**Explosion-proof wheeled inspection robot**

**Who and why**
- Operators of gas and chemical plants, who send people on rounds through areas where gas may be present. The robot makes those rounds and sends back pictures, heat images and gas readings.
- The site's own fitters look after it with hand tools.
- 60 robots a year.

**Where it works**
- Gas zones 1 and 2, group IIC, T4, to the IEC 60079 series. Any enclosure that relies on containing an ignition must hold 10 bar.
- Outdoors, IP66, up to 40 °C.

**Size and mass**
- Passes an opening 850 mm wide and 1,200 mm high in any pose; at most 1,300 mm long.
- Turns round in a 1,400 mm aisle, and can move sideways.
- At most 230 kg without options.

**Driving**
- 0.9 m/s on the level.
- Short ramps of 25°, straight up and down. It must hold there without power.
- All wheels stay on the ground with two diagonally opposite wheels on 80 mm bumps.
- Stops short of people and obstacles ahead and astern; contact there is the last resort and must stop it too.

**Looking**
- Zoom and thermal pictures from at least 800 mm above the floor.
- Endless turning at 25°/s, and 80° up and down. Aim holds without power.
- A 1 kg accessory may be added to a camera.

**Energy**
- 48 V on board, as on the site's chargers.
- 8 hours of patrol; recharged in 4 hours with nobody present.

**Carrying and recovery**
- 20 kg of customer's options.
- Lifted by the site's crane without taking equipment off. A dead robot can be moved.

## Design

**What the brief loads onto the machine**

I budget 180 kg, but adding up the pieces gives an estimate nearer 207 kg. I use 207 for the loads, and 227 with options.

The ramp sizes the drives. I take 30° as my own case, for reserve. At 0.3 m/s² the pull is 207 × (9.81 × 0.5 + 0.3) = 1,077 N. The upper wheels are almost unloaded there, so the two lower ones do the work: 1,077 × 0.135 / 2 = 73 N m each. At the brief's 25° with options it is 68 N m.

The other hard case is 10 bar inside any enclosure that contains an ignition. Purging the enclosures with air would avoid it, but the robot would have to carry its air for 8 hours. I choose flameproof rooms.

**A round hull, because of 10 bar**

A welded box with a flat wall 300 mm wide needs about 24 mm plate to stay under 80 MPa: 1 × 300² / (2 × 24²) = 78 MPa. A 300 mm cylinder with a 6 mm wall sees 1 × 144 / 6 = 24 MPa. So the hull is a cylinder, sand-cast in A356 because pads, turret and feet then come with it at 60 a year.

A flat-sided belly at mid-length carries the rocker pivots. Its 8 mm walls would fail over their full 294 mm. Two ring ribs cut the widest span to 106 mm, which gives 1 × 106² / (2 × 8²) = 88 MPa, against a yield of about 165 in the T6 temper. That sum leaves out the bending of the ribs themselves, which must be worked out before the pattern is made.

The hull's joints need a 25 mm flame path, so the covers are turned 6061 with long spigots, and the O-ring sits beside the path. Ten M8 screws hold each end cover: π/4 × 256² × 1 = 51 kN, or 5.1 kN a screw.

**Four wheels on uneven steel**

Skid steering is simplest. But to turn on the spot it must drag every tyre sideways: with a friction of 0.8, about 0.8 × 2,030 × 0.29 / 0.24 × 0.135 / 4 = 66 N m a wheel, and it can't move sideways at all. I steer all four wheels by ±90°.

A rigid frame would lift a wheel on the bumps, and springs would let the cameras sway. Instead, each side has a rocker, and a bar across the hull links the two, so the hull takes their mean angle. Opposite 80 mm bumps need asin(80/580) = 7.9° each way. Rubber buffers stop the rockers at 10°.

Each rocker is a 12 mm laser-cut 6061 plate with a 40 × 60 tube and gussets welded on. Its milled hub turns on a 35 mm stub axle.

Each wheel has its motor in a turned, sealed hub unit:
- The motor gives 1.25 N m × 32 × 0.9 = 36 N m rated. I limit the peak to 85, under the gearbox's 90.
- A spring brake on the motor shaft holds 2.5 × 32 = 80 N m.
- At 75 rpm the 270 mm tyre runs at 1.06 m/s.

Tyres are moulded onto sand-cast rims.

The steering axis passes through the tyre's middle, so driving force doesn't turn the leg. Scrubbing a standing tyre takes roughly 0.8 × 557 N × 0.025 m = 11 N m. The motor gives 0.5 × 100 × 0.7 = 35. The peak wheel force, 85 / 0.135 = 630 N, acts 352 mm below the kingpin bearing and tilts it with 222 N m; the crossed roller bearing takes 670. An Oldham ring passes only torque to the shaft, which keeps that tilt out of the reducer. The wheel's 8 mm cable runs through an 11 mm bore in the steering shaft, where ±90° only twists it.

**Aiming the cameras**

Two camera tubes sit on a tilt shaft 930 mm up, on either side of a turning column. Column and tubes are 316 steel, polished; the column is 3 mm thick: 1 × 72 / 3 = 24 MPa.

A belt drive would need a brake to hold its aim. A worm with a lead angle of 4.5° locks itself. Each axis has a stepper, a 2:1 spur pair and a 40:1 worm. The ideal torque is 0.42 × 80 = 34 N m; I rate it at 7, because a locking worm wastes more than half of it and a stepper weakens with speed. A 1 kg accessory 150 mm out asks for 1.5. The price is about 0.2° of play, so presets are approached from one side. A slip ring makes the pan endless.

A locked worm would also keep a dead head across the crane's sling, so the pan's wheel sits on a slipping clutch: a waved ring of spring steel, pressed between wheel and spindle, that lets go at 12 N m. That takes a grip of 12 / (0.15 × 0.011) = 7.3 kN, or 5 MPa over the ring's 20 mm. A washer and a circlip keep the wheel from creeping up as it slips. The drive's peak is 9, and a gust of 40 m/s on one camera alone gives about 5.

**Energy, wiring and skin**

A 48 V, 40 Ah pack holds 1,920 Wh; at 200 W that is 9.6 hours. A 600 W contactless receiver at the rear refills it in 3.2 hours, before the taper at the end. A capped socket is the manual way.

Battery, drives and computer ride on one folded rack, fixed to the rear cover. The head's leads rise through its hollow spindle; the others leave the hull through potted sockets, or through a terminal chamber on each side.

If the pack cuts off, a standby battery keeps the drives' logic and the brakes alive, so that the stop is still ramped. It also feeds a button that releases the brakes for towing.

The yellow skin is 3 mm ABS, vacuum-formed as one and parted, so each half slides off its end. Decks and the rear apron are folded 5052; the front apron, which takes the tow eyes, is S355. Motors, reducers, bearings, glands, sensors and lidar are bought.

**Putting it together, getting back in**

Hub and steering units are built on the bench, then bolted to the rockers. The rack slides into the hull, then come rockers, differential and pan drive, front cover, aprons, shell and decks. The column goes on open, its leads are plugged through the mouth, and the cap closes it.

Changing the battery is a long job. Receiver, aprons and shell halves come off, the front cover is jacked off to unplug the rack, and the rack comes out with the rear cover.

For lifting, two M10 eyes stand on the hull under deck hatches, 546 mm apart. With the options over one eye, a 2 m sling leg pulls (1,015 + 196) / cos 7.8° = 1,222 N. The eye takes 170 kg, or 1,668 N, at a slant.

**Check against the brief**

- Zones, IIC, T4, 10 bar, IP66: designed for, to be tested; for the 10 bar, the bending of the hull's ribs must be worked out first. The first casting needs an X-ray at the lower pads and lifting bosses.
- 40 °C: missed. 85 W over about 0.9 m² at 5 W/m²K adds some 19 K, and the pack cuts off at 60 °C. That leaves 1 K: the pack runs warmer than the wall, and the sun isn't counted. The hull must get cooling fins, to be sized and weighed.
- Opening: height met, width to be checked with the side edges. Without them about 750 mm wide with the wheels turned sideways, 1,091 mm high with the sunshades at their highest.
- Length: 1,142 mm over the safety edges as drawn, within the 1,300; to be checked with the new ones.
- Aisle: to be checked with the new edges. Without them the gas probe sweeps the widest circle, about 1,320 mm. Sideways travel: met.
- Mass: to be weighed. The estimate of 207 kg leaves 23 kg for the fins, the edges and its own error.
- Speed: met, 1.06 m/s.
- Ramp: met at peak torque, 68 of 85 N m, so only for a ramp's length; motor heating, and grip on a wet ramp, are to be tested. With options aboard it goes nose uphill, both ways. With the centre of mass about 404 mm high and 16 mm aft, it tips backward at atan(274/404) = 34°. Turning and crabbing stay below 15°. If all brakes dropped at once on a descent it might pitch over, which is why every stop is ramped. A fault in the brakes' supply could still drop them, so the controller, which feels the slope through its inertial unit, keeps to 0.2 m/s downhill. To tip over its lower wheels at 25°, the centre of mass must rise 488 × (1 − cos 9.1°) = 6 mm, and options over the front eye don't lower that. Full speed could lift it 57 mm, 0.2 m/s only 0.2² / (2 × 9.81) = 2 mm. That stop is to be tested.
- Holding: met, 64 N m needed and 80 there.
- Bumps: met, 7.9° of 10°.
- Stopping short, by lidar and infrared sensors: to be tested ahead, not met astern. Stopping on contact: missed in part. The contact edges cover both front wheel tracks, from about 320 mm up, but only a width of 136 mm at the rear. The sides have none, and the gas probe is unguarded. The column hides about 8° each side of dead astern from the lidar, and the deck hides what is low there. So edges must guard the whole front, rear and both sides, as low as ramps and bumps allow, with the probe behind them, and distance sensors must watch the full width astern. Length, width and turning circle must be worked out again.
- Cameras: met. 930 mm high, endless pan at 30°/s, tilt ±90°, self-locking. The drive carries the 1 kg accessory, on an aluminium rail under either camera. The rail has four M6 threads of its own, since a hole in the tube would open its flameproof room.
- 8 hours: met by calculation with a new pack, 9.6 hours. Patrol needs 1,600 Wh, so the pack must be changed once it has aged to 83% of its capacity. 4 hours' charging: 3.2 calculated, or 1,920 / (600 − 85) = 3.7 if the hull's electronics stay on; taper to be tested, and if it doesn't fit, they must sleep meanwhile or the receiver must be stronger. The transmitter at the dock is still to be chosen.
- Options: 20 kg on the front deck, met when fixed over its two rails, which see 98 × 670 / (4 × 494) = 33 MPa between their posts and yield at about 170; fixing holes are drilled to suit each option, which must leave the lifting hatch free.
- Moving a dead robot: to be tested. It has two tow eyes in front, and the release button must be held; 36 Wh for four 10 W brakes lasts under an hour. Wheels that stopped turned aside must first be pushed straight through their 100:1 reducers; the force for that is to be measured, and if it is too much for a fitter, the steering needs a hand drive.
- Crane: met, once two hatch lids are unscrewed and the head looks ahead. More than about 35° off, it blocks the rear sling leg. If it died there, a fitter pushes it round on its clutch, with 12 / 0.142 = 85 N on a camera; its home is then set anew. The torque at which the clutch slips is to be tested.
- Hand tools: met for wheels, sensors and battery, though the battery is slow. Bearings need a press, so I supply ready-built spare units to bolt on.

The new edges, the rear sensors and the fins aren't in the model that follows. The edges, the rear sensors and the test of the downhill stop hold up its release because people could be hurt, the fins and the sum for the ribs because they can change the hull's casting.

design.py (build123d, millimetres) builds the pieces and their assembly, and ends with product, the parts list, where each made piece names the folder of its shop programs. Its other words: bodies: what moves as one, the first standing still; joins: how the copies of a body hold; joints: a tree, each at 0 in the pose drawn; stops: copies that meet at the end of a range; loops: pins that close a linkage; couples: gears, screws, belts and cables; rolls: how it runs on the floor; cables: drawn only; order: each copy with the way it comes from, and how far; show: about six seconds of the product at work; along: threaded on before the wire is fixed; carries: the load of its use; yearly: how many are made in a year; spec: the ratings, loads, sizes and flows of such a product; drives: what moves each axis; tools: tool points with their payload; tolerances: datums, sizes and fits that matter, by piece. Part 1 of 6:

FILE: design.py
"""Explosion-proof wheeled inspection robot: four steered hub drives on two rockers, a flameproof hull, and a twin-camera pan-tilt head."""

import functools
import math

from build123d import *


def ring(circle, count, start=0):
    """Points spaced evenly on a circle of that diameter."""
    return [polar(circle / 2, start + k * 360 / count) for k in range(count)]


def polar(radius, angle):
    return (radius * math.cos(math.radians(angle)), radius * math.sin(math.radians(angle)))


def pair(x, y):
    return [(-x, y), (x, y)]


def four(x, y):
    return pair(x, -y) + pair(x, y)


CENTRE = [(0, 0)]

# Shop standards
PITCH = {3: 0.5, 4: 0.7, 5: 0.8, 6: 1, 8: 1.25, 10: 1.5, 12: 1.75, 16: 1.5, 18: 1, 20: 1.5, 22: 1.5, 25: 1.5, 50: 1.5, 56: 1.5}
CLEAR = {3: 3.4, 4: 4.5, 5: 5.5, 6: 6.6, 8: 9, 10: 11}
HEAD = {3: 5.5, 4: 7, 5: 8.5, 6: 10, 8: 13, 10: 16}  # ISO 4762
SINK = {4: 8, 5: 10, 6: 11, 8: 14}  # counterbores
EDGE = 0.5  # lead-in on turned edges
TAP_SPARE, THIN_SPARE = 2.5, 1.6  # pitches drilled beyond a blind thread; fewer in thin flameproof walls, to leave 3 of metal
FLAME, FLAME_GAP = 25, 0.05  # IEC 60079-1 flame path, group IIC: length and least diametral gap, which may reach 0.15; rooms under 2 litres need only 12.5 of it
SHAFT_GAP = 0.18  # the least at a shaft beside a rolling bearing, where the gap may reach 0.25 and must leave 0.05 all round
SHAFT_FLAME = FLAME + 2  # between two steps: leaves the whole path between its lead-ins
LONG_SPIGOT = 32  # leaves the whole flame path beside an O-ring
BLAST = 10  # bar, of a gas explosion inside
SEAT = 0.01  # k6 over a bearing's bore, M7 under its outside
SLIP = 0.03  # sliding or bonded fit
CORD, CORD_DEPTH, CORD_GROOVE = 2, 1.55, 2.8  # O-rings and their grooves
ENTRY = 16  # cable entries M16 x 1.5
GLAND_BORE, GLAND_HIGH, GLAND_THREAD = 9, 22, 9
GROMMET = 20  # holes for rubber grommets
APRON_POST, BUMPER_POST, DECK_POST, POST_STUD = 65, 120, 65, 12  # M6 hexagon posts
CLINCH_HOLE = 8.7  # for M6 self-clinching nuts
M10_WASHER = 2
BEARINGS = {"698": (8, 19, 6), "6901": (12, 24, 6), "6802": (15, 24, 5), "6004": (20, 42, 12), "6005": (25, 47, 12), "6805": (25, 37, 7), "6006": (30, 55, 13), "6007": (35, 62, 14)}
CIRCLIPS = {20: (19, 1.2), 25: (23.9, 1.2), 30: (28.6, 1.5)}  # DIN 471: groove diameter, thickness
KEY, KEY_DEPTH, KEY_REACH, KEYED = 6, 3.5, 12.8, 20  # DIN 6885 key and its shaft

# Axes
WHEELBASE, TRACK = 580, 480
TYRE_D, TYRE_W, RIM_D = 270, 80, 220
AXLE_Z, PIVOT_Z = TYRE_D / 2, 290
ROCK, STEER, TILT = 10, 90, 90  # ranges each way
PAN_X, TILT_Z, CAMERA_Y = -130, 930, 142

# Wheel; z runs inboard from the tyre's middle
WEB_OUT, WEB_IN, BOSS_D = -6, 2, 46
DISH = [(208, -40), (204, -31), (186, -28), (182, -19), (162, -16), (152, WEB_OUT)]
RIM_POCKET = [(158, WEB_IN), (170, -7), (180, -10), (198, -10), (207, -5), (211, 40)]
WHEEL_BOLTS = ring(86, 3, 180)

# Hub unit
HUB_D, HUB_PILOT, HUB_SPIGOT, HUB_CHAMBER = 115, 76, 84, 88  # they leave over 3 of metal on both sides of the tie bolts
WHEEL_FLANGE_END, HUB_NOSE, OUTER_BEARING, INNER_BEARING = 13, 15, 23, 62
UPRIGHT_OUT, UPRIGHT_IN = 48, 72
REDUCER_AT, REDUCER_D, REDUCER_L, WHEEL_RATIO = 79, 72, 38, 32
CASING_AT, HUB_STATOR, SHIELD_AT, BRAKE_AT, BRAKE_L, CASING_END, HUB_END = 82, 125, 154, 162, 19, 187, 199
WHEEL_KEY_AT, WHEEL_KEY_L = 88, 20
ELBOW_AT, ELBOW_SEAT, ELBOW_SPOT, ELBOW_RISE, ELBOW_REACH = 144, 55, 24, 15, 28
MOTOR_FLATS = [(3.2, 104, 110.5), (4.4, 162, 186)]  # from the axis, start, end
SUN_PRESS, RECESS_FLOOR, BEARING_FLOAT, FLANGE_HOLE, FLANGE_HOLES = 0.02, 111, 0.5, 25, ring(74, 3)
FRONT_BEARING = RECESS_FLOOR + BEARING_FLOAT  # clear of the floor of the gearbox's input recess
TIE_BOLTS, REDUCER_BOLTS, SHIELD_BOLTS = ring(102, 6), ring(60, 4, 45), ring(78, 3, 30)
BRAKE_BOLTS, READER_BOLTS, SHIELD_WAY = ring(63, 3, 90), pair(15, 0), [polar(39, 90)]
WHEEL_MOTOR = dict(od=70, stack=18, length=28, gap_d=51, bore=40, rim=2)

# Leg
LEG_W, ARM_Z, ARM_T, ARM_OUT, ARM_PILOT, ARM_SLOT = 130, 280, 28, -68, 34, 14
UPRIGHT_MID = (UPRIGHT_OUT + UPRIGHT_IN) / 2
ARM_BOLTS, ARM_DOWELS = pair(20, UPRIGHT_MID) + pair(53, UPRIGHT_MID), pair(36.5, UPRIGHT_MID)
ARM_DOWEL_DEEP, ARM_DOWEL_FLOAT = 11, 1  # the first dowel places the arm; the second only clocks it, and floats so far each way in a slot
SHAFT_BOLTS = four(35, 19)
DOG_W, DOG_T, DOG_Z, DOG_TOP, DOG_BOLTS = 32, 10, 288, 343, pair(8, 297)
GUARD_T, GUARD_W, GUARD_DEEP, GUARD_Z, GUARD_H, GUARD_BOLT = 1.5, 26, 19, 268, 64, (23, -24)

# Steering unit; z rises from the top of the arm
STEER_Z = ARM_Z + ARM_T
NOSE_AT, NOSE_D, NOSE_SEAT, NOSE_TOP, STEER_FLANGE_D = 14, 104, 50, 115, 128
STEER_SHAFT_D, SHAFT_TOP, OUTPUT_AT, WAVE_SEAT, INPUT_AT, STEER_RATIO = 60, 62, 71, 90, 121.5, 100
# The crossed roller kingpin bearing bears 670 N m of tilt; the wheel's peak torque gives it 220
KINGPIN, KINGPIN_AT, KINGPIN_NIP = (50, 80, 13), 38, 0.1  # bore, outside, width; its clamp ring presses the split ring shut
KINGPIN_TOP, CLAMP_T, CLAMP_BOLTS = KINGPIN_AT + KINGPIN[2], 3, ring(88, 8, 22.5)
OUTPUT_HUB_AT, OUTPUT_PILOT = SHAFT_TOP + 5, 31
# Oldham coupling: its ring slides along y in the shaft's slot and along x on the hub's lugs, at 70 MPa under the peak torque
COUPLING_D, COUPLING_BORE, COUPLING_T, COUPLING_PLAY, COUPLING_HOLE = 70, 21, 4.7, 0.05, 8.5
TONGUE_W, TONGUE_H, TONGUE_D, SLOT_FLOOR = 8, 4, 46, SHAFT_TOP - 4.5
LUG_W, LUG_TIP, LUG_INSIDE, LUG_LEAD, NOTCH_FLOOR = 10, SHAFT_TOP + 0.5, 58, 1, 25.5
STEER_SPIGOT, STEER_BODY_D, STEER_CHAMBER, STEER_FLANGE_TOP = 96, 104, 84, 125
STEER_STATOR, SLEEVE_TOP, STEER_TOP, STEER_END = 130, 143, 187, 197
STEER_COVER_LOW = STEER_TOP - SHAFT_FLAME
TUBE_D, TUBE_BORE, TUBE_FROM, TUBE_TO, SHAFT_MOUTH = 15, 11, 32, 200, 26
# A ball bearing centres the tube in the cover's flame path
TUBE_GAP, TUBE_BEARING, TUBE_SEAL = 0.2, 186.5, (TUBE_D, 25, 5)
NOSE_BOLTS, WAVE_BOLTS, OUTPUT_BOLTS = ring(116, 6), ring(84, 12), ring(46, 8, 22.5)
INPUT_BOLTS, STEER_COVER_BOLTS, STEER_ENTRY = ring(27.5, 3), ring(94, 6), [(0, 29)]
# The dog trips a limit switch at 93 degrees, and meets a stop pin at 101
STOP_PINS, LIMIT_SWITCHES, STOP_PIN_L, SWITCH_GAP, SWITCH_L, SWITCH_PITCH = pair(*polar(74, 28)), pair(*polar(74, 16)), 28, 1, 40, 1
STEER_MOTOR = dict(od=60, stack=10, length=19, gap_d=43, bore=33, rim=1.8)

# Rocker; on the pivot's pieces z runs outboard from the robot's middle
ROCKER_Z, ROCKER_T, ROCKER_W, ROCKER_EYE, ROCKER_FLARE = 346, 12, 90, 84, (160, 270)
BEAM_L, BEAM_W, BEAM_H, BEAM_WALL, HORN_T, HORN_FOOT = 380, 40, 60, 4, 8, 130
GUSSET_FROM, GUSSET_TURN, GUSSET_L, GUSSET_KNEE, GUSSET_TIP, GUSSET_T = 156, 22, 144, 70, 10, 8  # a pair carries the beam on past each steering nose
PIVOT_HUB_W, PIVOT_HUB_IN, PIVOT_HUB_OUT, PIVOT_HUB_BEVEL = 90, 176, 330, 22
PIVOT_POCKET_L = 72  # the rocker plate covers the hub's pocket all round, and keeps the water out of it
PIVOT_INNER, PIVOT_OUTER, STUB_FLANGE, STUB_PILOT, STUB_PILOT_L = 178, 298, 14, 50, 4
DISC_D, DISC_IN, DISC_OUT, DISC_HOLE, DISC_SINK, DISC_BOLTS = 118, 338, 350, 26, 7, ring(66, 4, 15)
STUB_BOLTS, PIVOT_HUB_BOLTS, STUB_BORE, STUB_BORE_END = ring(78, 6), four(32, 35), 20, 266
BUFFER_D, BUFFER_ARM, BUFFER_FROM, BUFFER_TO, BUFFER_STUD = 30, 130, 190, 215, 17
GREASE_AT = 236  # a screw plug in each flank of the hub
BUFFER_RISE = ROCKER_Z + ROCKER_T - PIVOT_Z + BUFFER_D / 2
BUFFERS = pair(*polar(math.hypot(BUFFER_ARM, BUFFER_RISE), math.degrees(math.atan2(BUFFER_RISE, BUFFER_ARM)) + ROCK))

# Differential
BAR_X, BAR_Z, BAR_T, BAR_BOSS_D, LINK_Y, LINK_Z, LINK_L = 120, 591, 15, 44, 227, 615, 60
BAR_SLOT, BAR_SLOTS, ROD_BALL_W = 20, [(-195, -130), (-100, -45), (45, 100), (130, 195)], 14

# Hull; its origin lies on its axis
HULL_Z, HULL_D, HULL_WALL, HULL_END, HULL_BORE, HULL_RING = 410, 300, 6, 410, 256, 42
BELLY_X, BELLY_Y, BELLY_LOW, BELLY_HIGH, PAD_Y, BELLY_WALL = 155, 152, -185, 156, 160, 8
RIB_X, RIB_T, RIB_BORE, COLLAR_WALL, COLLAR_TO = 56, 6, 257, 11, 210  # ring ribs and collars brace the flat walls against a blast; the ribs lie level with the bores, and carry the rack's runners
STRAP_AT, STRAP_W, STRAP_T = (-78, -148), 25, 3  # earthing strap, on the left
TURRET_D, TURRET_BORE, TURRET_TOP, TURRET_LOW, FOOT_X, FOOT_TOP = 180, 120, 178, 120, 392, 156
TURRET_COLLAR, TURRET_COLLAR_W = 141, 140  # it carries the turret's bore on below the end of the pedestal's spigot, all round
CAST_STOCK, CAST_DRAFT, CAST_ROUND = 3, 1.5, 3
COVER_D, COVER_T, COVER_SPIGOT, COVER_FLOOR = 296, 14, 35, 4
COVER_BOLTS, COVER_JACKS, TURRET_BOLTS, FOOT_BOLT, EYE_THREAD = ring(278, 10), ring(278, 2, 90), ring(160, 4, 45), 62, 17
# The lifting eyes stand on two bosses on the hull's back, equally far before and behind the robot's centre of mass
LIFT_MID, LIFT_SPAN, SLING_L, EYE_BOSS_D, EYE_BOSS_ROUND, EYE_SHIM = -16, 546, 2000, 36, 5, 0.5
LIFT_POINTS = [(LIFT_MID + end * LIFT_SPAN / 2, 0) for end in (1, -1)]
COVER_ENTRIES = [spot for angle in (72, 36, 0, -36, -72) for spot in pair(*polar(92, angle))]
RACK_WAYS = COVER_ENTRIES[:8]  # the lowest two entries lie under the rack's floor
# The entries of the front and of the rear cover that hold a socket, and the way that each one's angled plug points
PLUG_TURNS = [{0: 90, 4: 180, 5: 0, 7: 180}, {0: 90, 1: 90, 2: 180, 3: 0, 4: 180, 5: 0, 6: 0, 7: 135, 8: 200, 9: 340}]
PLUG_SEAT, PLUG_RISE, PLUG_REACH, LAMP_PLUG = 0.875, 1.75, 1.5, 8  # the first three in diameters of a plug's thread
APRON_POSTS = pair(*polar(122, -41)) + pair(*polar(122, -71))
RACK_BOLTS = pair(*polar(121, 55)) + pair(*polar(121, -18))
CHAMBER_Z, CHAMBER_L, CHAMBER_W, CHAMBER_H, CHAMBER_WALL, CHAMBER_FLOOR = 470, 200, 110, 44, 10, 7
CHAMBER_BOLTS, LID_BOLTS, CHAMBER_ENTRIES = four(75, 32), four(93, 48), [(y, 25) for y in (-18, 18)]
CHAMBER_TOP_ENTRIES = [(x, 25) for x in (-60, -30, 0, 30, 60)]  # a gland for each cable: four limit switches and the side lamp
STRIP_X, STRIP_BOLT, LID_T, BUSHING, BUSHING_ROOM = 40, 35, 4, 25, 40
GASKET_W, GASKET_T, GASKET_SEAT = 5, 3, 2  # closed-cell sponge, squeezed to its seat's depth

# Rack and what it carries; places are x, y and sizes x, y, z
RACK_T, RACK_FLOOR, RACK_W, RACK_END = 3, -85, 176, HULL_END - COVER_SPIGOT
BATTERY, BATTERY_BOLTS = (420, 162, 168), four(185, 55)
FRONT_BAY, REAR_BAY, SWITCH_BAY = 290, -250, -310
MODULES = {
    "Servo drive": ((136, 27, 120), [(FRONT_BAY, y) for y in (-66, -22, 22, 66)]),
    "Converter 24 V": ((66, 34, 120), [(REAR_BAY, -62)]),
    "Converter 12 V": ((66, 34, 120), [(REAR_BAY, 62)]),
    "Router": ((66, 28, 130), [(REAR_BAY, -28)]),
    "Safety relay": ((66, 22, 100), [(REAR_BAY, 0)]),
    "Brake chopper": ((66, 28, 130), [(REAR_BAY, 28)]),
    "Charge diode": ((44, 24, 40), [(SWITCH_BAY, -66)]),
    "Contactor": ((44, 44, 62), [(SWITCH_BAY, 0)]),
    "Main fuse": ((44, 30, 40), [(SWITCH_BAY, 38)]),
    "Precharge relay": ((44, 24, 40), [(SWITCH_BAY, -39)]),
    "Inertial unit": ((44, 24, 30), [(SWITCH_BAY, 66)]),
}
MODULE_BOLT_IN = 10
RISER, RISER_L = 12, 156  # the drives stand on two square bars, so that the fan blows into a room under all four
COMPUTER, COMPUTER_POST, COMPUTER_BOLTS = (136, 160, 42), 125, four(58, 44)  # it lies on posts over the drives
FAN, FAN_T, FAN_BORE, FAN_BOLTS = 92, 25, 88, four(41.25, 41.25)  # under the floor; it blows up between the drives
STANDBY, STANDBY_X, STANDBY_EAR, STANDBY_POST, STANDBY_BOLTS = (150, 70, 23), 115, 3, (7.1, 10), four(82, 26)  # under the floor, on clinched standoffs
LINE_PLUG = (24, 12, 8)
RUNNER_D, RUNNER_L, RUNNER_MITRE, RUNNER_SINK, RUNNER_BOLTS = 15, 748, 30, 7.5, [(x, 0) for x in (-345, -115, 115, 325)]
RUNNER_Y = math.sqrt((HULL_BORE / 2 - 0.1 - RUNNER_D / 2) ** 2 - (RUNNER_D / 2 - RACK_FLOOR) ** 2)  # the runners lie on the hull's bores
BOARD_T, BOARD_POST = 1.6, 10
POWER_BOARD, POWER_BOARD_Z, POWER_BOARD_BOLTS = (116, 100), 25, four(53, 45)  # its lowest plugs lie above the switch bay's modules, with 80 of room before them
POWER_PLUGS = {"minus": (40, 38), "plus": (22, 38), "contactor": (-22, 38), "drive rail": (-40, 38), "chopper": (0, 22), "24 V": (-8, -40), "12 V": (8, -40), "charger": (30, -40), "socket": (-30, -40)}
DRIVE_PLUGS = [(side * 48, y) for side in (-1, 1) for y in (14, -12)]

# Shell
SHELL_X, SHELL_Y, SHELL_LOW, SHELL_TOP, SHELL_DRAFT = 488, 350, 350, 648, 1.5
SHELL_WALL = 3
CORNER_X, CORNER_Y = 438, 255  # ends of the corner bevel
SHOULDER_X, SHOULDER_Z, SHOULDER_TOP_Y = 325, 594, 272
WAIST_X, WAIST_Y, WAIST_Z, WAIST_TOP_Y = 276, 342, 626, 304
SHELL_ROUND = 10
SEAM_X, SEAM_W = -232, 2  # the shell parts here, and each half slides off its end of the robot
SEAM_BEARER, SEAM_BEARER_T, SEAM_SCREW, SEAM_POST = (520, 52, 16), 2, 12, (-244, 90)
SEAM_STRIP, SEAM_STRIP_T, SEAM_STRIP_Z, POST_ROOM = (36, 250), 1.5, 480, 14
LAMP_X, LAMP_Z, LAMP_W, LAMP_H, LAMP_BOLTS = -374, 500, 46, 124, [(0, -48), (0, 48)]
BEACON_AT, ANTENNA_AT = (-430, 0), [(-434, -193), (-434, 193)]
SOCKET_AT, SOUNDER_AT, STOP_AT, SWITCH_AT, HOOD_AT = (-72, 546), (76, 552), (-218, 474), (-178, 560), (-15, 622)
SOCKET_W, SOCKET_H, SOCKET_DEEP, SOCKET_BOLTS = 150, 112, 24, four(64, 24)
SOCKET_LID_T, SOCKET_LID_BOLTS, SOCKET_ENTRY = 3, four(32, 48), [(28, 0)]
HOOD_W, HOOD_T, HOOD_BOLTS = 230, 2, pair(95, 0)
PROBE_Z = 482
RELEASE_X, RELEASE_Z = -416, 560  # the brakes' release button, on the left flank
BEARER_T, BEARER_WEB, BEARER_POST, BEARER_SCREW = 3, 376, (335, 90), (350, 215)
BEARER_FEET, BEARER_ARCH_W, BEARER_ARCH_H = 160, 40, 60  # an arch parts its two feet

# Deck
SHELL_WASHER, RAIL_L, RAIL_W, RAIL_H, RAIL_WALL = 1.5, 700, 20, 25, 2
DECK_T, RAIL_TOP = 2, SHELL_TOP - SHELL_WALL + DECK_POST + RAIL_WALL
DECK_TOP = RAIL_TOP + DECK_T
DECK_REAR, DECK_WAIST, DECK_JOINT, DECK_FRONT, DECK_WIDE, DECK_NARROW, DECK_BEVEL = -360, -35, 85, 472, 185, 122, 30
RAIL_NUTS = (DECK_JOINT - 25, DECK_JOINT + 25)
REAR_DECK_BOLTS = [(x, y) for x in (-BEARER_POST[0], SEAM_POST[0], RAIL_NUTS[0]) for y in (-BEARER_POST[1], BEARER_POST[1])]
FRONT_DECK_BOLTS = [(x, y) for x in (BEARER_POST[0], RAIL_NUTS[1]) for y in (-BEARER_POST[1], BEARER_POST[1])]
LIDAR_X, LIDAR_BASE_H, LIDAR_BASE_BOLTS, LIDAR_BOLTS = 400, 45, ring(104, 4, 45), ring(56, 3)
# A hatch over each lifting eye lets in a hand and a sling's hook; two tabs place its lid
HATCH, HATCH_LID, HATCH_ROUND, HATCH_TAB, HATCH_PLAY, HATCH_BOLTS = (80, 130), (126, 142), 12, (20, 8), 0.4, pair(53, 0)

# Aprons and charging receiver
APRON_T, APRON_X, BUMPER_X, APRON_TOP = 3, HULL_END + COVER_T + APRON_POST, HULL_END + COVER_T + BUMPER_POST, 347
# The hub units sweep up to 278 high and 510 from the middle when a steered wheel rises; aprons and shelf lie outside that room
REAR_APRON_W, REAR_APRON_LOW, REAR_APRON_HEM, REAR_APRON_TONGUE, SOLE_W = 490, 250, 284, (130, 175), 160  # half widths of the tongue, below and above
FRONT_APRON_W, FRONT_APRON_KNEE, SKID, SKID_W, SKID_L = 310, 235, 55, 250, 44
MOUNT_T, MOUNT_W, MOUNT_DEEP, MOUNT_Z, MOUNT_H = 2, 220, 24, 360, 210
MOUNT_BOLTS = pair(124, 276) + pair(124, 330)
RECEIVER, RECEIVER_BOLTS, RECEIVER_LEAD = (200, 212, 40), four(70, 80), 315
RECEIVER_WAY, SHELF_WAY = 40, [(-442, 0)]  # the receiver's plug passes mount and apron
SHELF_EDGE, SHELF_H, SHELF_BOLTS = [(-535, 110), (-486, 110), (-424, 60)], 30, [(-470, -60), (-470, 60)]
EDGE_Z, EDGE_L, EDGE_DEEP, EDGE_BOLTS, EDGE_LEAD, OBSTACLE_EYE, DROP_EYE = 312, 300, 30, pair(130, 0), 110, (0, 280), (0, 22)
SHORT_EDGE_L, SHORT_EDGE_BOLTS, SHORT_EDGE_DOWN = 136, pair(48, 0), 12  # the red bar on the shelf's end; two more guard the front wheels' tracks
WING_L, WING_SWEEP, ROOF_DEEP, TOW_EYES = 142, 35, 60, [(520, -66), (520, 66)]
# At each corner a bracket holds two distance sensors that read the floor, one along the wheel's track and one to the side
SENSOR_X, SENSOR_Y, SENSOR_BASE, SENSOR_T, SENSOR_FOLD, SENSOR_TAB, SENSOR_EYE, SENSOR_NUTS = 463, 218, 40, 2, 50, (32, 34), (0, 18), [(-8, 8), (8, -8)]
SENSOR_SCREWS = [(SENSOR_X + x, SENSOR_Y + y) for x, y in SENSOR_NUTS]
DISTRIBUTOR, DISTRIBUTOR_BOLTS, DISTRIBUTOR_X, DISTRIBUTOR_Z = (90, 24, 18), pair(24, 0), 508, 274

# Pan-tilt head; z rises from the top of the pedestal
HEAD_Z, COLUMN_D, COLUMN_FROM, COLUMN_TO, CAP_D, CAP_T = 690, 150, 20, 320, 158, 12
POD_Z, POD_D, POD_END = 95, 62, 160
CAMERA_D, CAMERA_L, CAMERA_CAP = 110, 238, 12
SHADE_T, SHADE_GAP = 1, 3
SHADE_EDGE = [(-124, 0), (-124, 66), (10, 66), (70, 112), (128, 125), (150, 25), (150, 0)]  # along the camera, degrees down from its top
# Inside the head
TILT_AT = TILT_Z - HEAD_Z
COLUMN_BORE, COLUMN_MOUTH, COLUMN_COLLAR, CAMERA_BORE = 144, 130, 34, 104  # the collar leaves 3 of metal round the cap's screws
WINDOW_D, WINDOW_T, WINDOW_AT, WINDOW_CLIP = 80, 8, -2.5, (83.5, 2.5)  # DIN 472: groove diameter, thickness
GRILLE_RING, GRILLE_T, GRILLE_BAR, GRILLE_PITCH, GRILLE_BOLTS = (76, 106), 3, 3, 19, ring(92, 4, 45)
PAN_HUB_FROM, PAN_LOWER, PAN_UPPER, PAN_HUB_TOP, PAN_WHEEL_AT, SPINDLE_STEP, SPINDLE_TOP = 14, 22, 65, 78, 103, 48, 122
SPINDLE_BOLTS, CAP_BOLTS, CAP_JACKS, COLUMN_BOLT_Z, COLUMN_BOLT_TURNS = ring(70, 4), ring(140, 8), ring(140, 2, 22.5), 33, range(30, 360, 60)
HEAD_POSTS, HEAD_POST_L, HEAD_BOARD_D, SLIP_RING_BOLTS = [polar(54, turn) for turn in (95, -5, -105)], 85, 122, ring(35, 3, 60)
HEAD_PLUGS = {"slip ring": (-32, 0), "tilt": (46, 20), "zoom": (-38, 22), "thermal": (-34, 35), "pan": (-32, -36), "lamp": (36, 39)}  # the pan motor's is underneath; the others are reached from above, beside the tilt shaft
TILT_BOSS_D, TILT_BOSS_IN, TILT_BOSS_OUT, TILT_WHEEL_Y, TILT_BORE = 56, 38, 83, -14, 10
TILT_BEARING = TILT_BOSS_IN + SHAFT_FLAME + 1
TILT_CLIP = TILT_BEARING + BEARINGS["6805"][2]
TILT_STOP, TILT_STOP_R, TILT_STOP_T, TILT_STOP_BOLTS = 95, 30, 3, [polar(16, turn) for turn in (135, 180, 225)]
CAMERA_BOSS_D, CAMERA_BOSS_IN, CAMERA_BOSS_OUT, CAMERA_SET, CAMERA_FLAT, TILT_WAY, TILT_WAY_W = 35, 76.5, 107, 99, 8.5, (4, 24), 9
CAMERA_COLLAR_D, CAMERA_SPOT, CAMERA_SEAT = 40, 41, CAMERA_D / 2 - 1  # the boss's collar stands on a spot face of the tube, and takes the weld
CAP_FLOOR, BACK_FLOOR = -3.5, -3  # inner faces of the column's cap and of a camera's back
HANGER_SHIM = 0.5  # peeled from 1 in leaves of 0.05, to the depths measured from the column's rim to the tilt shaft and from the cap's face to the worm
CAMERA_BOLT_IN, CAMERA_BOLT_TURNS, POD_SPIGOT = 8, range(90, 450, 60), 36
ACCESSORY_RAIL, ACCESSORY_HOLES, ACCESSORY_TURN = (20, 236, 8), [(0, -60), (0, -20), (0, 20), (0, 60)], 270  # width, length and thickness; it lies under the camera
SLED_W, SLED_T, SLED_TOP, SLED_FOOT, SLED_BOLTS = 15, 10, -29, 8, [(0, -21), (0, -3)]
BLOCK, BLOCK_X, BLOCK_BOLTS = (50, 58, 110), 48, [(0, -35), (0, 35)]
BLOCK_SOCKET, BLOCK_SOCKET_AT = (14, 8, 12), 34  # keyed, on the camera's top; it faces forward, and is plugged before the bezel goes on
# Worm drive of either axis; z is the wheel's axis, the worm lies along x
MODULE, GEAR_TEETH, PINION_TEETH, WORM_MODULE, WHEEL_TEETH, BACKLASH = 1, 44, 22, 1.25, 40, 0.05
WORM_D, WORM_L, WORM_Y, WHEEL_FACE, WHEEL_HUB_END, WHEEL_SET = 16, 24, 33.1, 10, -17, -11
CLUTCH_AT, CLUTCH_RING, CLUTCH_WASHER = PAN_WHEEL_AT + WHEEL_FACE / 2, (22, 25, 20), (20.2, 35, 1.5)  # bore, outside, length; the ring grips the pan's wheel, and slips on the spindle at 12 N m
LEAD = math.degrees(math.atan(WORM_MODULE / WORM_D))  # small enough to lock itself
STEPPER_Y = 39
STEPPER_Z = math.sqrt((MODULE * (GEAR_TEETH + PINION_TEETH) / 2) ** 2 - (STEPPER_Y - WORM_Y) ** 2)
STEPPER_W, STEPPER_BOLTS = 42.3, four(15.5, 15.5)  # NEMA 17
NEAR_TOP, FAR_TOP, BRACKET_ROOT, STEPPER_PILOT = 54, 11, 5.5, 22.1
BRACKET_Y, BRACKET_BASE, BRACKET_FLOOR, NEAR_WALL, FAR_WALL = (20, 58), -25, -13, (20, 26), (-30, -22)
RETAINER_T, RETAINER_BOLT, MAGNET_TURN = 1.5, 14, 45
BRACKET_BOLTS, BRACKET_DOWEL, HANGER_BOLTS, SPUR_AT, SPUR_FACE, SPUR_L, SPUR_SET = pair(9, 50), [(0, 50)], pair(19, -19), 30, 6, 14, 10


# ---------------------------------------------------------------- shapes that many pieces share


def steps(start, *runs):
    """Corners (diameter, z) of a stepped line: each run is a diameter and the z at which it ends."""
    starts = [start, *(end for _, end in runs)]
    return [corner for (d, end), z in zip(runs, starts) for corner in ((d, z), (d, end))]


def profile(outside, inside=None, edge=EDGE):
    """The closed half section of a turned piece, with a lead-in on its square outer edges."""
    inside = inside or [(0, outside[0][1]), (0, outside[-1][1])]
    corners, out = [Vector(d / 2, z) for d, z in outside + inside[::-1]], []
    for before, at, after in zip(corners[-1:] + corners, corners, corners[1:] + corners[:1]):
        a, b = at - before, after - at
        if at.X and min(a.length, b.length) > 2.2 * edge and a.normalized().cross(b.normalized()).Z > 0.95:
            out += [at - a.normalized() * edge, at + b.normalized() * edge]
        else:
            out.append(at)
    return [(p.X, p.Y) for p in out]


def section(corners):
    with BuildSketch(Plane.XZ) as half:
        with BuildLine():
            Polyline(*corners, close=True)
        make_face()
    return half.sketch


def outline(corners, *holes, plane=Plane.XY):
    """A flat shape through corners (x, y) or (x, y, radius), less round holes (diameter, places)."""
    with BuildSketch(plane) as flat:
        with BuildLine():
            Polyline(*[c[:2] for c in corners], close=True)
        make_face()
        for x, y, radius in (c for c in corners if len(c) == 3):
            fillet(flat.vertices().sort_by_distance((x, y, 0))[0], radius)
        for d, places in holes:
            with Locations(*places):
                Circle(d / 2, mode=Mode.SUBTRACT)
    return flat.sketch


def mirrored(half):
    """Corners of an outline that is symmetric about x = 0, from those on the right going up."""
    return half + [(-c[0], *c[1:]) for c in half[::-1]]


def oblong(width, low, high, radius=0):
    return mirrored([(width / 2, y, radius) if radius else (width / 2, y) for y in (low, high)])


def tab(width, length, radius=3):
    return mirrored([(width / 2, 0), (width / 2, length, radius)])


def discs(places, d, plane):
    with BuildSketch(plane) as flat:
        with Locations(*places):
            Circle(d / 2)
    return flat.sketch


def slot(ends, width, plane=Plane.XY):
    """A slot along y, between the centres of its ends."""
    with BuildSketch(plane) as flat:
        with Locations((0, sum(ends) / 2)):
            SlotCenterToCenter(ends[1] - ends[0], width, rotation=90)
    return flat.sketch


def hexagon(flats, z):
    with BuildSketch(Plane.XY.offset(z)) as flat:
        RegularPolygon(flats / 2, 6, major_radius=False)
    return flat.sketch


def drill(places, d, start, end, plane=Plane.XY):
    extrude(discs(places, d, plane.offset(start)), amount=end - start, dir=plane.z_dir, mode=Mode.SUBTRACT)


def tap(places, d, mouth, end, plane=Plane.XY, spare=TAP_SPARE):
    """Blind tapped holes, drilled so many pitches deeper than the thread."""
    drill(places, d, mouth, end, plane)
    drill(places, d - PITCH[d], mouth, end + math.copysign(spare * PITCH[d], end - mouth), plane)


def lead_in(places, d, mouth, inward, plane=Plane.XY, size=EDGE):
    """The chamfer at a bore's mouth."""
    for x, y in places:
        at = plane.location * Pos(x, y, mouth)
        half = section([(0, 0), (d / 2 + size, 0), (d / 2, math.copysign(size, inward - mouth)), (0, math.copysign(size, inward - mouth))])
        revolve(at * half, Axis(at.position, plane.z_dir), mode=Mode.SUBTRACT)


def groove(floor, start, width, deep=4):
    revolve(section([(floor / 2, start), (floor / 2 + deep, start), (floor / 2 + deep, start + width), (floor / 2, start + width)]), Axis.Z, mode=Mode.SUBTRACT)


def inner_groove(floor, start, width):
    drill(CENTRE, floor, start, start + width)


def cord_groove(bore, middle):
    return (bore - 2 * CORD_DEPTH, middle - CORD_GROOVE / 2, CORD_GROOVE)


def clip_groove(d, start, way=1):
    floor, thick = CIRCLIPS[d]
    return (floor, start if way > 0 else start - thick - 0.1, thick + 0.1)


def radial(turn, z=0):
    """A plane on the z axis that faces outward at that angle; its y runs along the axis."""
    return Plane((0, 0, z), x_dir=(*polar(1, turn + 90), 0), z_dir=(*polar(1, turn), 0))


def flat_on(distance, start, end, turn=0):
    with Locations(Rot(0, 0, turn) * Pos(distance, 0, start)):
        Box(10, 40, end - start, align=(Align.MIN, Align.CENTER, Align.MIN), mode=Mode.SUBTRACT)


def keyway(middle, length):
    """Its floor."""
    return slot((middle - (length - KEY) / 2, middle + (length - KEY) / 2), KEY, radial(0).offset(KEYED / 2 - KEY_DEPTH))


def teeth(count, module=MODULE, plane=Plane.XY, helix=0):
    """Involute outline, 20 degrees, with a tooth on the x axis."""
    pitch = module * count / 2 / math.cos(math.radians(helix))
    base, root, tip = pitch * math.cos(math.radians(20)), pitch - 1.25 * module, pitch + module
    involute = lambda r: math.tan(math.acos(base / r)) - math.acos(base / r)
    half = lambda r: math.degrees((math.pi * pitch / count - BACKLASH) / 2 / pitch + involute(pitch) - involute(max(r, base)))
    radii = [max(root, base), pitch - module / 4, tip]
    with BuildSketch(plane) as gear:
        with BuildLine():
            for turn in (k * 360 / count for k in range(count)):
                for side in (-1, 1):
                    ThreePointArc(*[polar(r, turn + side * half(r)) for r in radii])
                    if root < base:
                        Line(polar(root, turn + side * half(base)), polar(base, turn + side * half(base)))
                Line(polar(tip, turn - half(tip)), polar(tip, turn + half(tip)))
                Line(polar(root, turn + half(root)), polar(root, turn + 360 / count - half(root)))
        make_face()
    return gear.sketch


def fold_up(leaf, thick, plane=Plane.XY):
    """Sheet metal, bent to an inside radius of one thickness. A leaf is its flat shape and its folds;
    a fold is (start, end, angle, leaf): that leaf lies to the left of the edge, its origin at the edge's middle."""
    flat, folds = leaf
    extrude(plane * flat, amount=thick, dir=plane.z_dir)
    for start, end, angle, flange in folds:
        a, b = Vector(start), Vector(end)
        edge = plane * Location((a + b) / 2, (0, 0, math.degrees(math.atan2(b.Y - a.Y, b.X - a.X))))
        centre = Pos(0, 0, 2 * thick if angle > 0 else -thick)
        cut = Plane(edge * Rot(90, 0, 0)) * outline(oblong((b - a).length, 0, thick))
        revolve(cut, Axis((edge * centre).position, Plane(edge).x_dir * math.copysign(1, angle)), abs(angle))
        fold_up(flange, thick, Plane(edge * centre * Rot(angle, 0, 0) * centre.inverse()))


def inset(corners, distances):
    """A clockwise outline with each side moved inward by its distance."""
    points, out = [Vector(c) for c in corners], []
    for k, at in enumerate(points):
        a, b = (at - points[k - 1]).normalized(), (points[(k + 1) % len(points)] - at).normalized()
        moved = at + (a * distances[k] - b * distances[k - 1]) / a.cross(b).Z
        out.append((moved.X, moved.Y))
    return out


def turned(corners, *grooves):
    """A piece that is finished on the lathe."""
    with BuildPart() as piece:
        revolve(section(corners), Axis.Z)
        for cut in grooves:
            groove(*cut)
    return piece.part


def folded(leaf, thick):
    with BuildPart() as piece:
        fold_up(leaf, thick)
    return piece.part


# ---------------------------------------------------------------- wheel and hub unit

RIM = profile(steps(-TYRE_W / 2, (RIM_D, TYRE_W / 2)), [*DISH, (BOSS_D, WEB_OUT), (BOSS_D, WEB_IN), *RIM_POCKET])
WHEEL_SHAFT = profile([(BOSS_D - 8, -15), *steps(-11, (BOSS_D - 0.1, WEB_IN), (106, WHEEL_FLANGE_END), (30, OUTER_BEARING), (25 + SEAT, OUTER_BEARING + 12), (25 - SHAFT_GAP, INNER_BEARING), (20 + SEAT, INNER_BEARING + 12), (KEYED - SLIP, 100))])
WHEEL_SHAFT_GROOVE = clip_groove(20, INNER_BEARING + 12)
HUB_HOUSING = profile(
    steps(HUB_NOSE, (62, UPRIGHT_OUT), (HUB_PILOT - SLIP, UPRIGHT_IN), (HUB_D, CASING_AT), (HUB_SPIGOT - FLAME_GAP, CASING_AT + FLAME)),
    steps(HUB_NOSE, (47, OUTER_BEARING + 12), (40, OUTER_BEARING + 13), (25, INNER_BEARING - 1), (35, INNER_BEARING), (42 - SEAT, REDUCER_AT), (REDUCER_D, CASING_AT + FLAME)))
HUB_HOUSING_GROOVE = cord_groove(HUB_SPIGOT, CASING_AT + 5)
MOTOR_CASING = profile(steps(CASING_AT, (HUB_D, CASING_END)), steps(CASING_AT, (HUB_SPIGOT, REDUCER_AT + REDUCER_L + 2), (67.5, HUB_STATOR), (70.05, SHIELD_AT), (HUB_CHAMBER, CASING_END)))
MOTOR_SHAFT = profile(steps(104, (8 + SUN_PRESS, FRONT_BEARING), (12 + SEAT, FRONT_BEARING + 6), (15, 119), (44, HUB_STATOR - 2), (40 - SLIP, HUB_STATOR + 20), (15, SHIELD_AT), (12 + SEAT, SHIELD_AT + 6), (10 - SLIP, 186)))
END_SHIELD = profile(steps(SHIELD_AT, (HUB_CHAMBER - SLIP, BRAKE_AT)), steps(SHIELD_AT, (24 - SEAT, SHIELD_AT + 6), (20, BRAKE_AT)))
HUB_COVER = profile(steps(BRAKE_AT + 1, (HUB_CHAMBER - FLAME_GAP, CASING_END), (HUB_D, HUB_END)), [*steps(BRAKE_AT + 1, (84, BRAKE_AT + 4), (82, HUB_END - 6)), (0, HUB_END - 6), (0, HUB_END)])
HUB_COVER_GROOVE = cord_groove(HUB_CHAMBER, CASING_END - 5)


def make_tyre():
    side = TYRE_W / 2 - 1
    with BuildPart() as tyre:
        with BuildSketch(Plane.XZ) as half:
            with BuildLine():
                Polyline((TYRE_D / 2 - 3, side), (RIM_D / 2, side), (RIM_D / 2, -side), (TYRE_D / 2 - 3, -side))
                ThreePointArc((TYRE_D / 2 - 3, -side), (TYRE_D / 2, 0), (TYRE_D / 2 - 3, side))
            make_face()
            fillet(half.vertices().group_by(Axis.X)[-1], 10)
        revolve(axis=Axis.Z)
    return tyre.part


def make_rim():
    with BuildPart() as rim:
        revolve(section(RIM), Axis.Z)
        drill(WHEEL_BOLTS, CLEAR[10], WEB_OUT, WEB_IN)
    return rim.part


def make_wheel_shaft():
    with BuildPart() as shaft:
        revolve(section(WHEEL_SHAFT), Axis.Z)
        groove(*WHEEL_SHAFT_GROOVE)
        extrude(keyway(WHEEL_KEY_AT, WHEEL_KEY_L), amount=KEY, mode=Mode.SUBTRACT)
        drill(WHEEL_BOLTS, 10, WEB_IN, WHEEL_FLANGE_END)  # tapped M10
        drill(FLANGE_HOLES, FLANGE_HOLE, WEB_IN, WHEEL_FLANGE_END)
    return shaft.part


def make_hub_housing():
    with BuildPart() as housing:
        revolve(section(HUB_HOUSING), Axis.Z)
        groove(*HUB_HOUSING_GROOVE)
        drill(TIE_BOLTS, CLEAR[6], UPRIGHT_IN, CASING_AT)
        tap(REDUCER_BOLTS, 5, REDUCER_AT, REDUCER_AT - 14)
    return housing.part


def make_motor_casing():
    top = radial(90, ELBOW_AT)
    with BuildPart() as casing:
        revolve(section(MOTOR_CASING), Axis.Z)
        drill(TIE_BOLTS, CLEAR[6], CASING_AT, CASING_END)
        tap(SHIELD_BOLTS, 3, SHIELD_AT, SHIELD_AT - 9.5)
        drill(SHIELD_WAY, 7, SHIELD_AT, ELBOW_AT)
        drill(CENTRE, ELBOW_SPOT, HUB_D / 2, ELBOW_SEAT, top)  # spot face
        drill(CENTRE, ENTRY, ELBOW_SEAT, 30, top)  # tapped M16 x 1.5
    return casing.part


def make_motor_shaft():
    with BuildPart() as shaft:
        revolve(section(MOTOR_SHAFT), Axis.Z)
        for flat in MOTOR_FLATS:
            flat_on(*flat)
    return shaft.part


def make_end_shield():
    with BuildPart() as shield:
        revolve(section(END_SHIELD), Axis.Z)
        drill(SHIELD_BOLTS, CLEAR[3], SHIELD_AT, BRAKE_AT)
        drill(BRAKE_BOLTS, 3, SHIELD_AT, BRAKE_AT)  # tapped M3
        drill(SHIELD_WAY, 7, SHIELD_AT, BRAKE_AT)  # for the brake's and the encoder's leads
    return shield.part

def make_hub_cover():
    with BuildPart() as cover:
        revolve(section(HUB_COVER), Axis.Z)
        groove(*HUB_COVER_GROOVE)
        drill(TIE_BOLTS, CLEAR[6], CASING_END, HUB_END)
        drill(TIE_BOLTS, SINK[6], HUB_END, HUB_END - 6)
    return cover.part


# ---------------------------------------------------------------- leg


UPRIGHT_POCKET, UPRIGHT_FLOOR = oblong(LEG_W - 28, 56, ARM_Z - AXLE_Z - 26, 10), UPRIGHT_IN - 8


def upright_outline():
    with BuildSketch(Plane.XY.offset(UPRIGHT_OUT)) as flat:
        Circle(LEG_W / 2)
        Rectangle(LEG_W, ARM_Z - AXLE_Z, align=(Align.CENTER, Align.MIN))
    return flat.sketch


def make_upright():
    top, edge = ARM_Z - AXLE_Z, Plane((0, 0, 0), x_dir=(-1, 0, 0), z_dir=(0, 1, 0))
    with BuildPart() as upright:
        extrude(upright_outline(), amount=UPRIGHT_IN - UPRIGHT_OUT)
        extrude(outline(UPRIGHT_POCKET, plane=Plane.XY.offset(UPRIGHT_OUT)), amount=UPRIGHT_FLOOR - UPRIGHT_OUT, dir=(0, 0, 1), mode=Mode.SUBTRACT)
        drill(CENTRE, HUB_PILOT, UPRIGHT_OUT, UPRIGHT_IN)
        lead_in(CENTRE, HUB_PILOT, UPRIGHT_IN, UPRIGHT_OUT)
        drill(TIE_BOLTS, 6, UPRIGHT_OUT, UPRIGHT_IN)  # tapped M6
        drill(pair(GUARD_BOLT[0], GUARD_Z - AXLE_Z + GUARD_BOLT[1]), 4, UPRIGHT_OUT, UPRIGHT_IN)  # tapped M4
        tap(ARM_BOLTS, 8, top, top - 18, edge)
        drill(ARM_DOWELS, 6 - SEAT, top, top - 10, edge)  # reamed
    return upright.part


ARM_CABLE_WAY, ARM_PILOT_FLOOR = (0, UPRIGHT_IN + 10), ARM_T - 4
ARM_OUTLINE = mirrored([(30, ARM_OUT, 20), (50, -25, 30), (LEG_W / 2, 38, 30), (LEG_W / 2, UPRIGHT_IN)])


def dowel_slot():
    with BuildSketch() as flat:
        with Locations(ARM_DOWELS[1]):
            SlotCenterToCenter(2 * ARM_DOWEL_FLOAT, 6 + SLIP)
    return flat.sketch


def make_steering_arm():
    with BuildPart() as arm:
        extrude(outline(ARM_OUTLINE), amount=ARM_T, dir=(0, 0, 1))
        extrude(slot(ARM_CABLE_WAY, ARM_SLOT), amount=ARM_T, mode=Mode.SUBTRACT)
        drill(CENTRE, ARM_PILOT, ARM_T, ARM_PILOT_FLOOR)
        drill(ARM_BOLTS + SHAFT_BOLTS, CLEAR[8], 0, ARM_T)
        drill(ARM_BOLTS, SINK[8], ARM_T, ARM_T - 8.5)
        drill(SHAFT_BOLTS, SINK[8], 0, 8.5)
        drill(ARM_DOWELS[:1], 6 + SEAT, 0, ARM_DOWEL_DEEP)  # reamed
        extrude(dowel_slot(), amount=ARM_DOWEL_DEEP, mode=Mode.SUBTRACT)
        tap([(x, z - ARM_Z) for x, z in DOG_BOLTS], 8, -ARM_OUT, -ARM_OUT - 17, Plane.XZ)
    return arm.part


def make_stop_dog():
    with BuildPart() as dog:
        extrude(outline(oblong(DOG_W, 0, DOG_TOP - DOG_Z, 2), (CLEAR[8], [(x, z - DOG_Z) for x, z in DOG_BOLTS])), amount=DOG_T, dir=(0, 0, 1))
    return dog.part


def hat(width, height, deep, thick, brim, web_holes, brim_holes):
    """A hat section along y: its web lies at z = 0, its brims below. Brim holes are (diameter, x, [y, ...]) on the right."""
    half, folds = width / 2 - 2 * thick, []
    for side in (-1, 1):
        d, x, ys = brim_holes
        flange = (outline(tab(height, brim), (d, [(-side * y, x - width / 2 - thick) for y in ys])), [])
        wall = (outline(oblong(height, 0, deep - 4 * thick)), [(*pair(height / 2, deep - 4 * thick), 90, flange)])
        folds.append(((side * half, side * height / 2), (side * half, -side * height / 2), -90, wall))
    return outline(oblong(2 * half, -height / 2, height / 2), *web_holes), folds


def cable_guard_blank():
    return hat(GUARD_W, GUARD_H, GUARD_DEEP, GUARD_T, 15, [], (CLEAR[4], GUARD_BOLT[0], GUARD_BOLT[1:]))


def make_cable_guard():
    return folded(cable_guard_blank(), GUARD_T)


# ---------------------------------------------------------------- steering unit

STEERING_SHAFT = profile(
    steps(-3, (ARM_PILOT - SLIP, 0), (96, 11), (STEER_SHAFT_D, NOSE_AT + 8), (STEER_SHAFT_D - SHAFT_GAP, KINGPIN_AT), (KINGPIN[0] - SEAT, SHAFT_TOP)),
    steps(-3, (SHAFT_MOUTH, TUBE_FROM - 4), (TUBE_BORE, TUBE_FROM), (TUBE_D - SEAT, SHAFT_TOP)))
STEERING_SHAFT_RELIEF = (47.7, KINGPIN_TOP - 3, 3)
OUTPUT_HUB = profile(steps(LUG_TIP, (COUPLING_D, OUTPUT_AT), (OUTPUT_PILOT - SLIP, OUTPUT_AT + 1.5)), steps(LUG_TIP, (LUG_INSIDE, OUTPUT_HUB_AT), (COUPLING_BORE, OUTPUT_AT - 2), (27, OUTPUT_AT + 1.5)))
COUPLING_TOP = SHAFT_TOP + COUPLING_T
COUPLING_RING = profile(steps(SHAFT_TOP - TONGUE_H, (TONGUE_D, SHAFT_TOP), (COUPLING_D, COUPLING_TOP)), steps(SHAFT_TOP - TONGUE_H, (COUPLING_BORE, COUPLING_TOP)))
COUPLING_NOTCHES = [[(side * x, y, radius) for y, x, radius in oblong(LUG_W, NOTCH_FLOOR, COUPLING_D / 2 + 3, 2.5)] for side in (-1, 1)]
CLAMP_SEAT = KINGPIN_TOP - KINGPIN_NIP
STEERING_NOSE = profile(
    steps(NOSE_AT, (NOSE_D - 0.1, NOSE_SEAT), (STEER_FLANGE_D, NOSE_TOP)),
    steps(NOSE_AT, (80, NOSE_AT + 8), (STEER_SHAFT_D, KINGPIN_AT - 1), (70, KINGPIN_AT), (KINGPIN[1], CLAMP_SEAT), (STEER_SPIGOT, NOSE_TOP)))
STEERING_NOSE_WAIST, STEERING_HOUSING_WAIST = (106, NOSE_SEAT + 8, NOSE_TOP - NOSE_SEAT - 18), (92, STEER_FLANGE_TOP + 1, STEER_TOP - STEER_FLANGE_TOP - 19)
STEERING_HOUSING = profile(
    steps(WAVE_SEAT, (STEER_SPIGOT - FLAME_GAP, NOSE_TOP), (STEER_FLANGE_D, STEER_FLANGE_TOP), (STEER_BODY_D, STEER_TOP)),
    steps(WAVE_SEAT, (74, STEER_STATOR - 4), (58, STEER_STATOR), (60.05, STEER_STATOR + 12), (STEER_CHAMBER, STEER_TOP)))
STEERING_HOUSING_GROOVE = cord_groove(STEER_SPIGOT, NOSE_TOP - 5)
STEERING_COVER = profile(
    steps(STEER_COVER_LOW, (STEER_CHAMBER - FLAME_GAP, STEER_TOP), (STEER_BODY_D, STEER_END)),
    steps(STEER_COVER_LOW, (TUBE_D + TUBE_GAP, TUBE_BEARING - 0.5), (21.5, TUBE_BEARING), (24 + SEAT, STEER_END - TUBE_SEAL[2]), (TUBE_SEAL[1], STEER_END)))
COVER_HOLLOW, COVER_HOLLOW_TOP = (39, 75), STEER_END - 12
STEERING_COVER_GROOVE = cord_groove(STEER_CHAMBER, STEER_TOP - 5)
ROTOR_SLEEVE = profile(steps(INPUT_AT - 3, (40, STEER_STATOR - 2), (33 - SLIP, SLEEVE_TOP)), steps(INPUT_AT - 3, (34, INPUT_AT), (21, SLEEVE_TOP)), 0.3)


def make_steering_shaft():
    """With the cable tube pressed into it, it is a wall of the flameproof room."""
    with BuildPart() as shaft:
        revolve(section(STEERING_SHAFT), Axis.Z)  # its end is threaded M50 x 1.5 for a KM10 locknut
        groove(*STEERING_SHAFT_RELIEF)
        drill(SHAFT_BOLTS, 8, 0, 11)  # tapped M8
        with Locations((0, 0, SLOT_FLOOR)):
            Box(TONGUE_W, STEER_SHAFT_D, SHAFT_TOP - SLOT_FLOOR, align=(Align.CENTER, Align.CENTER, Align.MIN), mode=Mode.SUBTRACT)
    return shaft.part


def make_output_hub():
    """It is piloted in the reducer's output; two lugs are left standing of its rim."""
    flank = (LUG_W - COUPLING_PLAY) / 2
    beside = [(flank - LUG_LEAD, LUG_TIP), (COUPLING_D, LUG_TIP), (COUPLING_D, OUTPUT_HUB_AT), (flank, OUTPUT_HUB_AT), (flank, LUG_TIP + LUG_LEAD)]
    with BuildPart() as hub:
        revolve(section(OUTPUT_HUB), Axis.Z)
        for side in (-1, 1):
            extrude(outline([(side * y, z) for y, z in beside], plane=Plane.YZ), amount=COUPLING_D, both=True, mode=Mode.SUBTRACT)
        drill(OUTPUT_BOLTS, CLEAR[4], OUTPUT_HUB_AT, OUTPUT_AT)
    return hub.part


def make_coupling_ring():
    """It floats in grease between hub and shaft, so that only torque passes."""
    with BuildPart() as coupling:
        revolve(section(COUPLING_RING), Axis.Z)
        with Locations((0, 0, SHAFT_TOP)), PolarLocations((TONGUE_W - COUPLING_PLAY) / 2, 2):
            Box(COUPLING_D, COUPLING_D, TONGUE_H, align=(Align.MIN, Align.CENTER, Align.MAX), mode=Mode.SUBTRACT)
        for notch in COUPLING_NOTCHES:
            extrude(outline(notch, plane=Plane.XY.offset(SHAFT_TOP)), amount=COUPLING_T, dir=(0, 0, 1), mode=Mode.SUBTRACT)
        drill(OUTPUT_BOLTS, COUPLING_HOLE, SHAFT_TOP, COUPLING_TOP)  # room for the heads of the hub's screws
    return coupling.part


def make_clamp_ring():
    with BuildPart() as clamp:
        extrude(discs(CENTRE, STEER_SPIGOT - 0.6, Plane.XY), amount=CLAMP_T)
        drill(CENTRE, 73, 0, CLAMP_T)
        drill(CLAMP_BOLTS, CLEAR[4], 0, CLAMP_T)
    return clamp.part


def make_steering_nose():
    with BuildPart() as nose:
        revolve(section(STEERING_NOSE), Axis.Z)
        groove(*STEERING_NOSE_WAIST, deep=12)
        drill(NOSE_BOLTS, CLEAR[6], NOSE_SEAT, NOSE_TOP)
        tap(CLAMP_BOLTS, 4, CLAMP_SEAT, CLAMP_SEAT - 8)
    return nose.part


def make_steering_housing():
    with BuildPart() as housing:
        revolve(section(STEERING_HOUSING), Axis.Z)
        groove(*STEERING_HOUSING_GROOVE)
        groove(*STEERING_HOUSING_WAIST, deep=7)
        drill(NOSE_BOLTS, CLEAR[6], NOSE_TOP, STEER_FLANGE_TOP)
        tap(WAVE_BOLTS, 3, WAVE_SEAT, WAVE_SEAT + 9.5)
        tap(STEER_COVER_BOLTS, 4, STEER_TOP, STEER_TOP - 11.5)
    return housing.part


def make_steering_cover():
    boss, wall = COVER_HOLLOW
    with BuildPart() as cover:
        revolve(section(STEERING_COVER), Axis.Z)
        groove(*STEERING_COVER_GROOVE)
        groove(boss, STEER_COVER_LOW, COVER_HOLLOW_TOP - STEER_COVER_LOW, (wall - boss) / 2)
        drill(STEER_COVER_BOLTS, CLEAR[4], STEER_TOP, STEER_END)
        tap(READER_BOLTS, 3, STEER_COVER_LOW, STEER_COVER_LOW + 8)
        drill(STEER_ENTRY, ENTRY, COVER_HOLLOW_TOP, STEER_END)  # tapped M16 x 1.5
    return cover.part


def make_rotor_sleeve():
    with BuildPart() as sleeve:
        revolve(section(ROTOR_SLEEVE), Axis.Z)
        drill(INPUT_BOLTS, CLEAR[3], INPUT_AT, SLEEVE_TOP)
    return sleeve.part


def make_cable_tube():
    with BuildPart() as tube:
        extrude(discs(CENTRE, TUBE_D + SEAT, Plane.XY), amount=TUBE_TO - TUBE_FROM)  # ground
        drill(CENTRE, TUBE_BORE, 0, TUBE_TO - TUBE_FROM)
    return tube.part


# ---------------------------------------------------------------- rockers and differential

NUT_AT = PIVOT_OUTER + 12
STUB_AXLE = profile(steps(PAD_Y - STUB_PILOT_L, (STUB_PILOT - SLIP, PAD_Y), (98, PAD_Y + STUB_FLANGE), (42, PIVOT_INNER), (35 + SEAT, PIVOT_INNER + 16), (31, PIVOT_OUTER - 4), (25 - SEAT, NUT_AT + 10)))
STUB_AXLE_RELIEF = (22.7, NUT_AT - 2.5, 2.5)
PIVOT_DISC = profile(steps(PIVOT_HUB_OUT - 4, (47 - 0.1, PIVOT_HUB_OUT), (88, DISC_IN), (DISC_D, DISC_OUT)), edge=1)
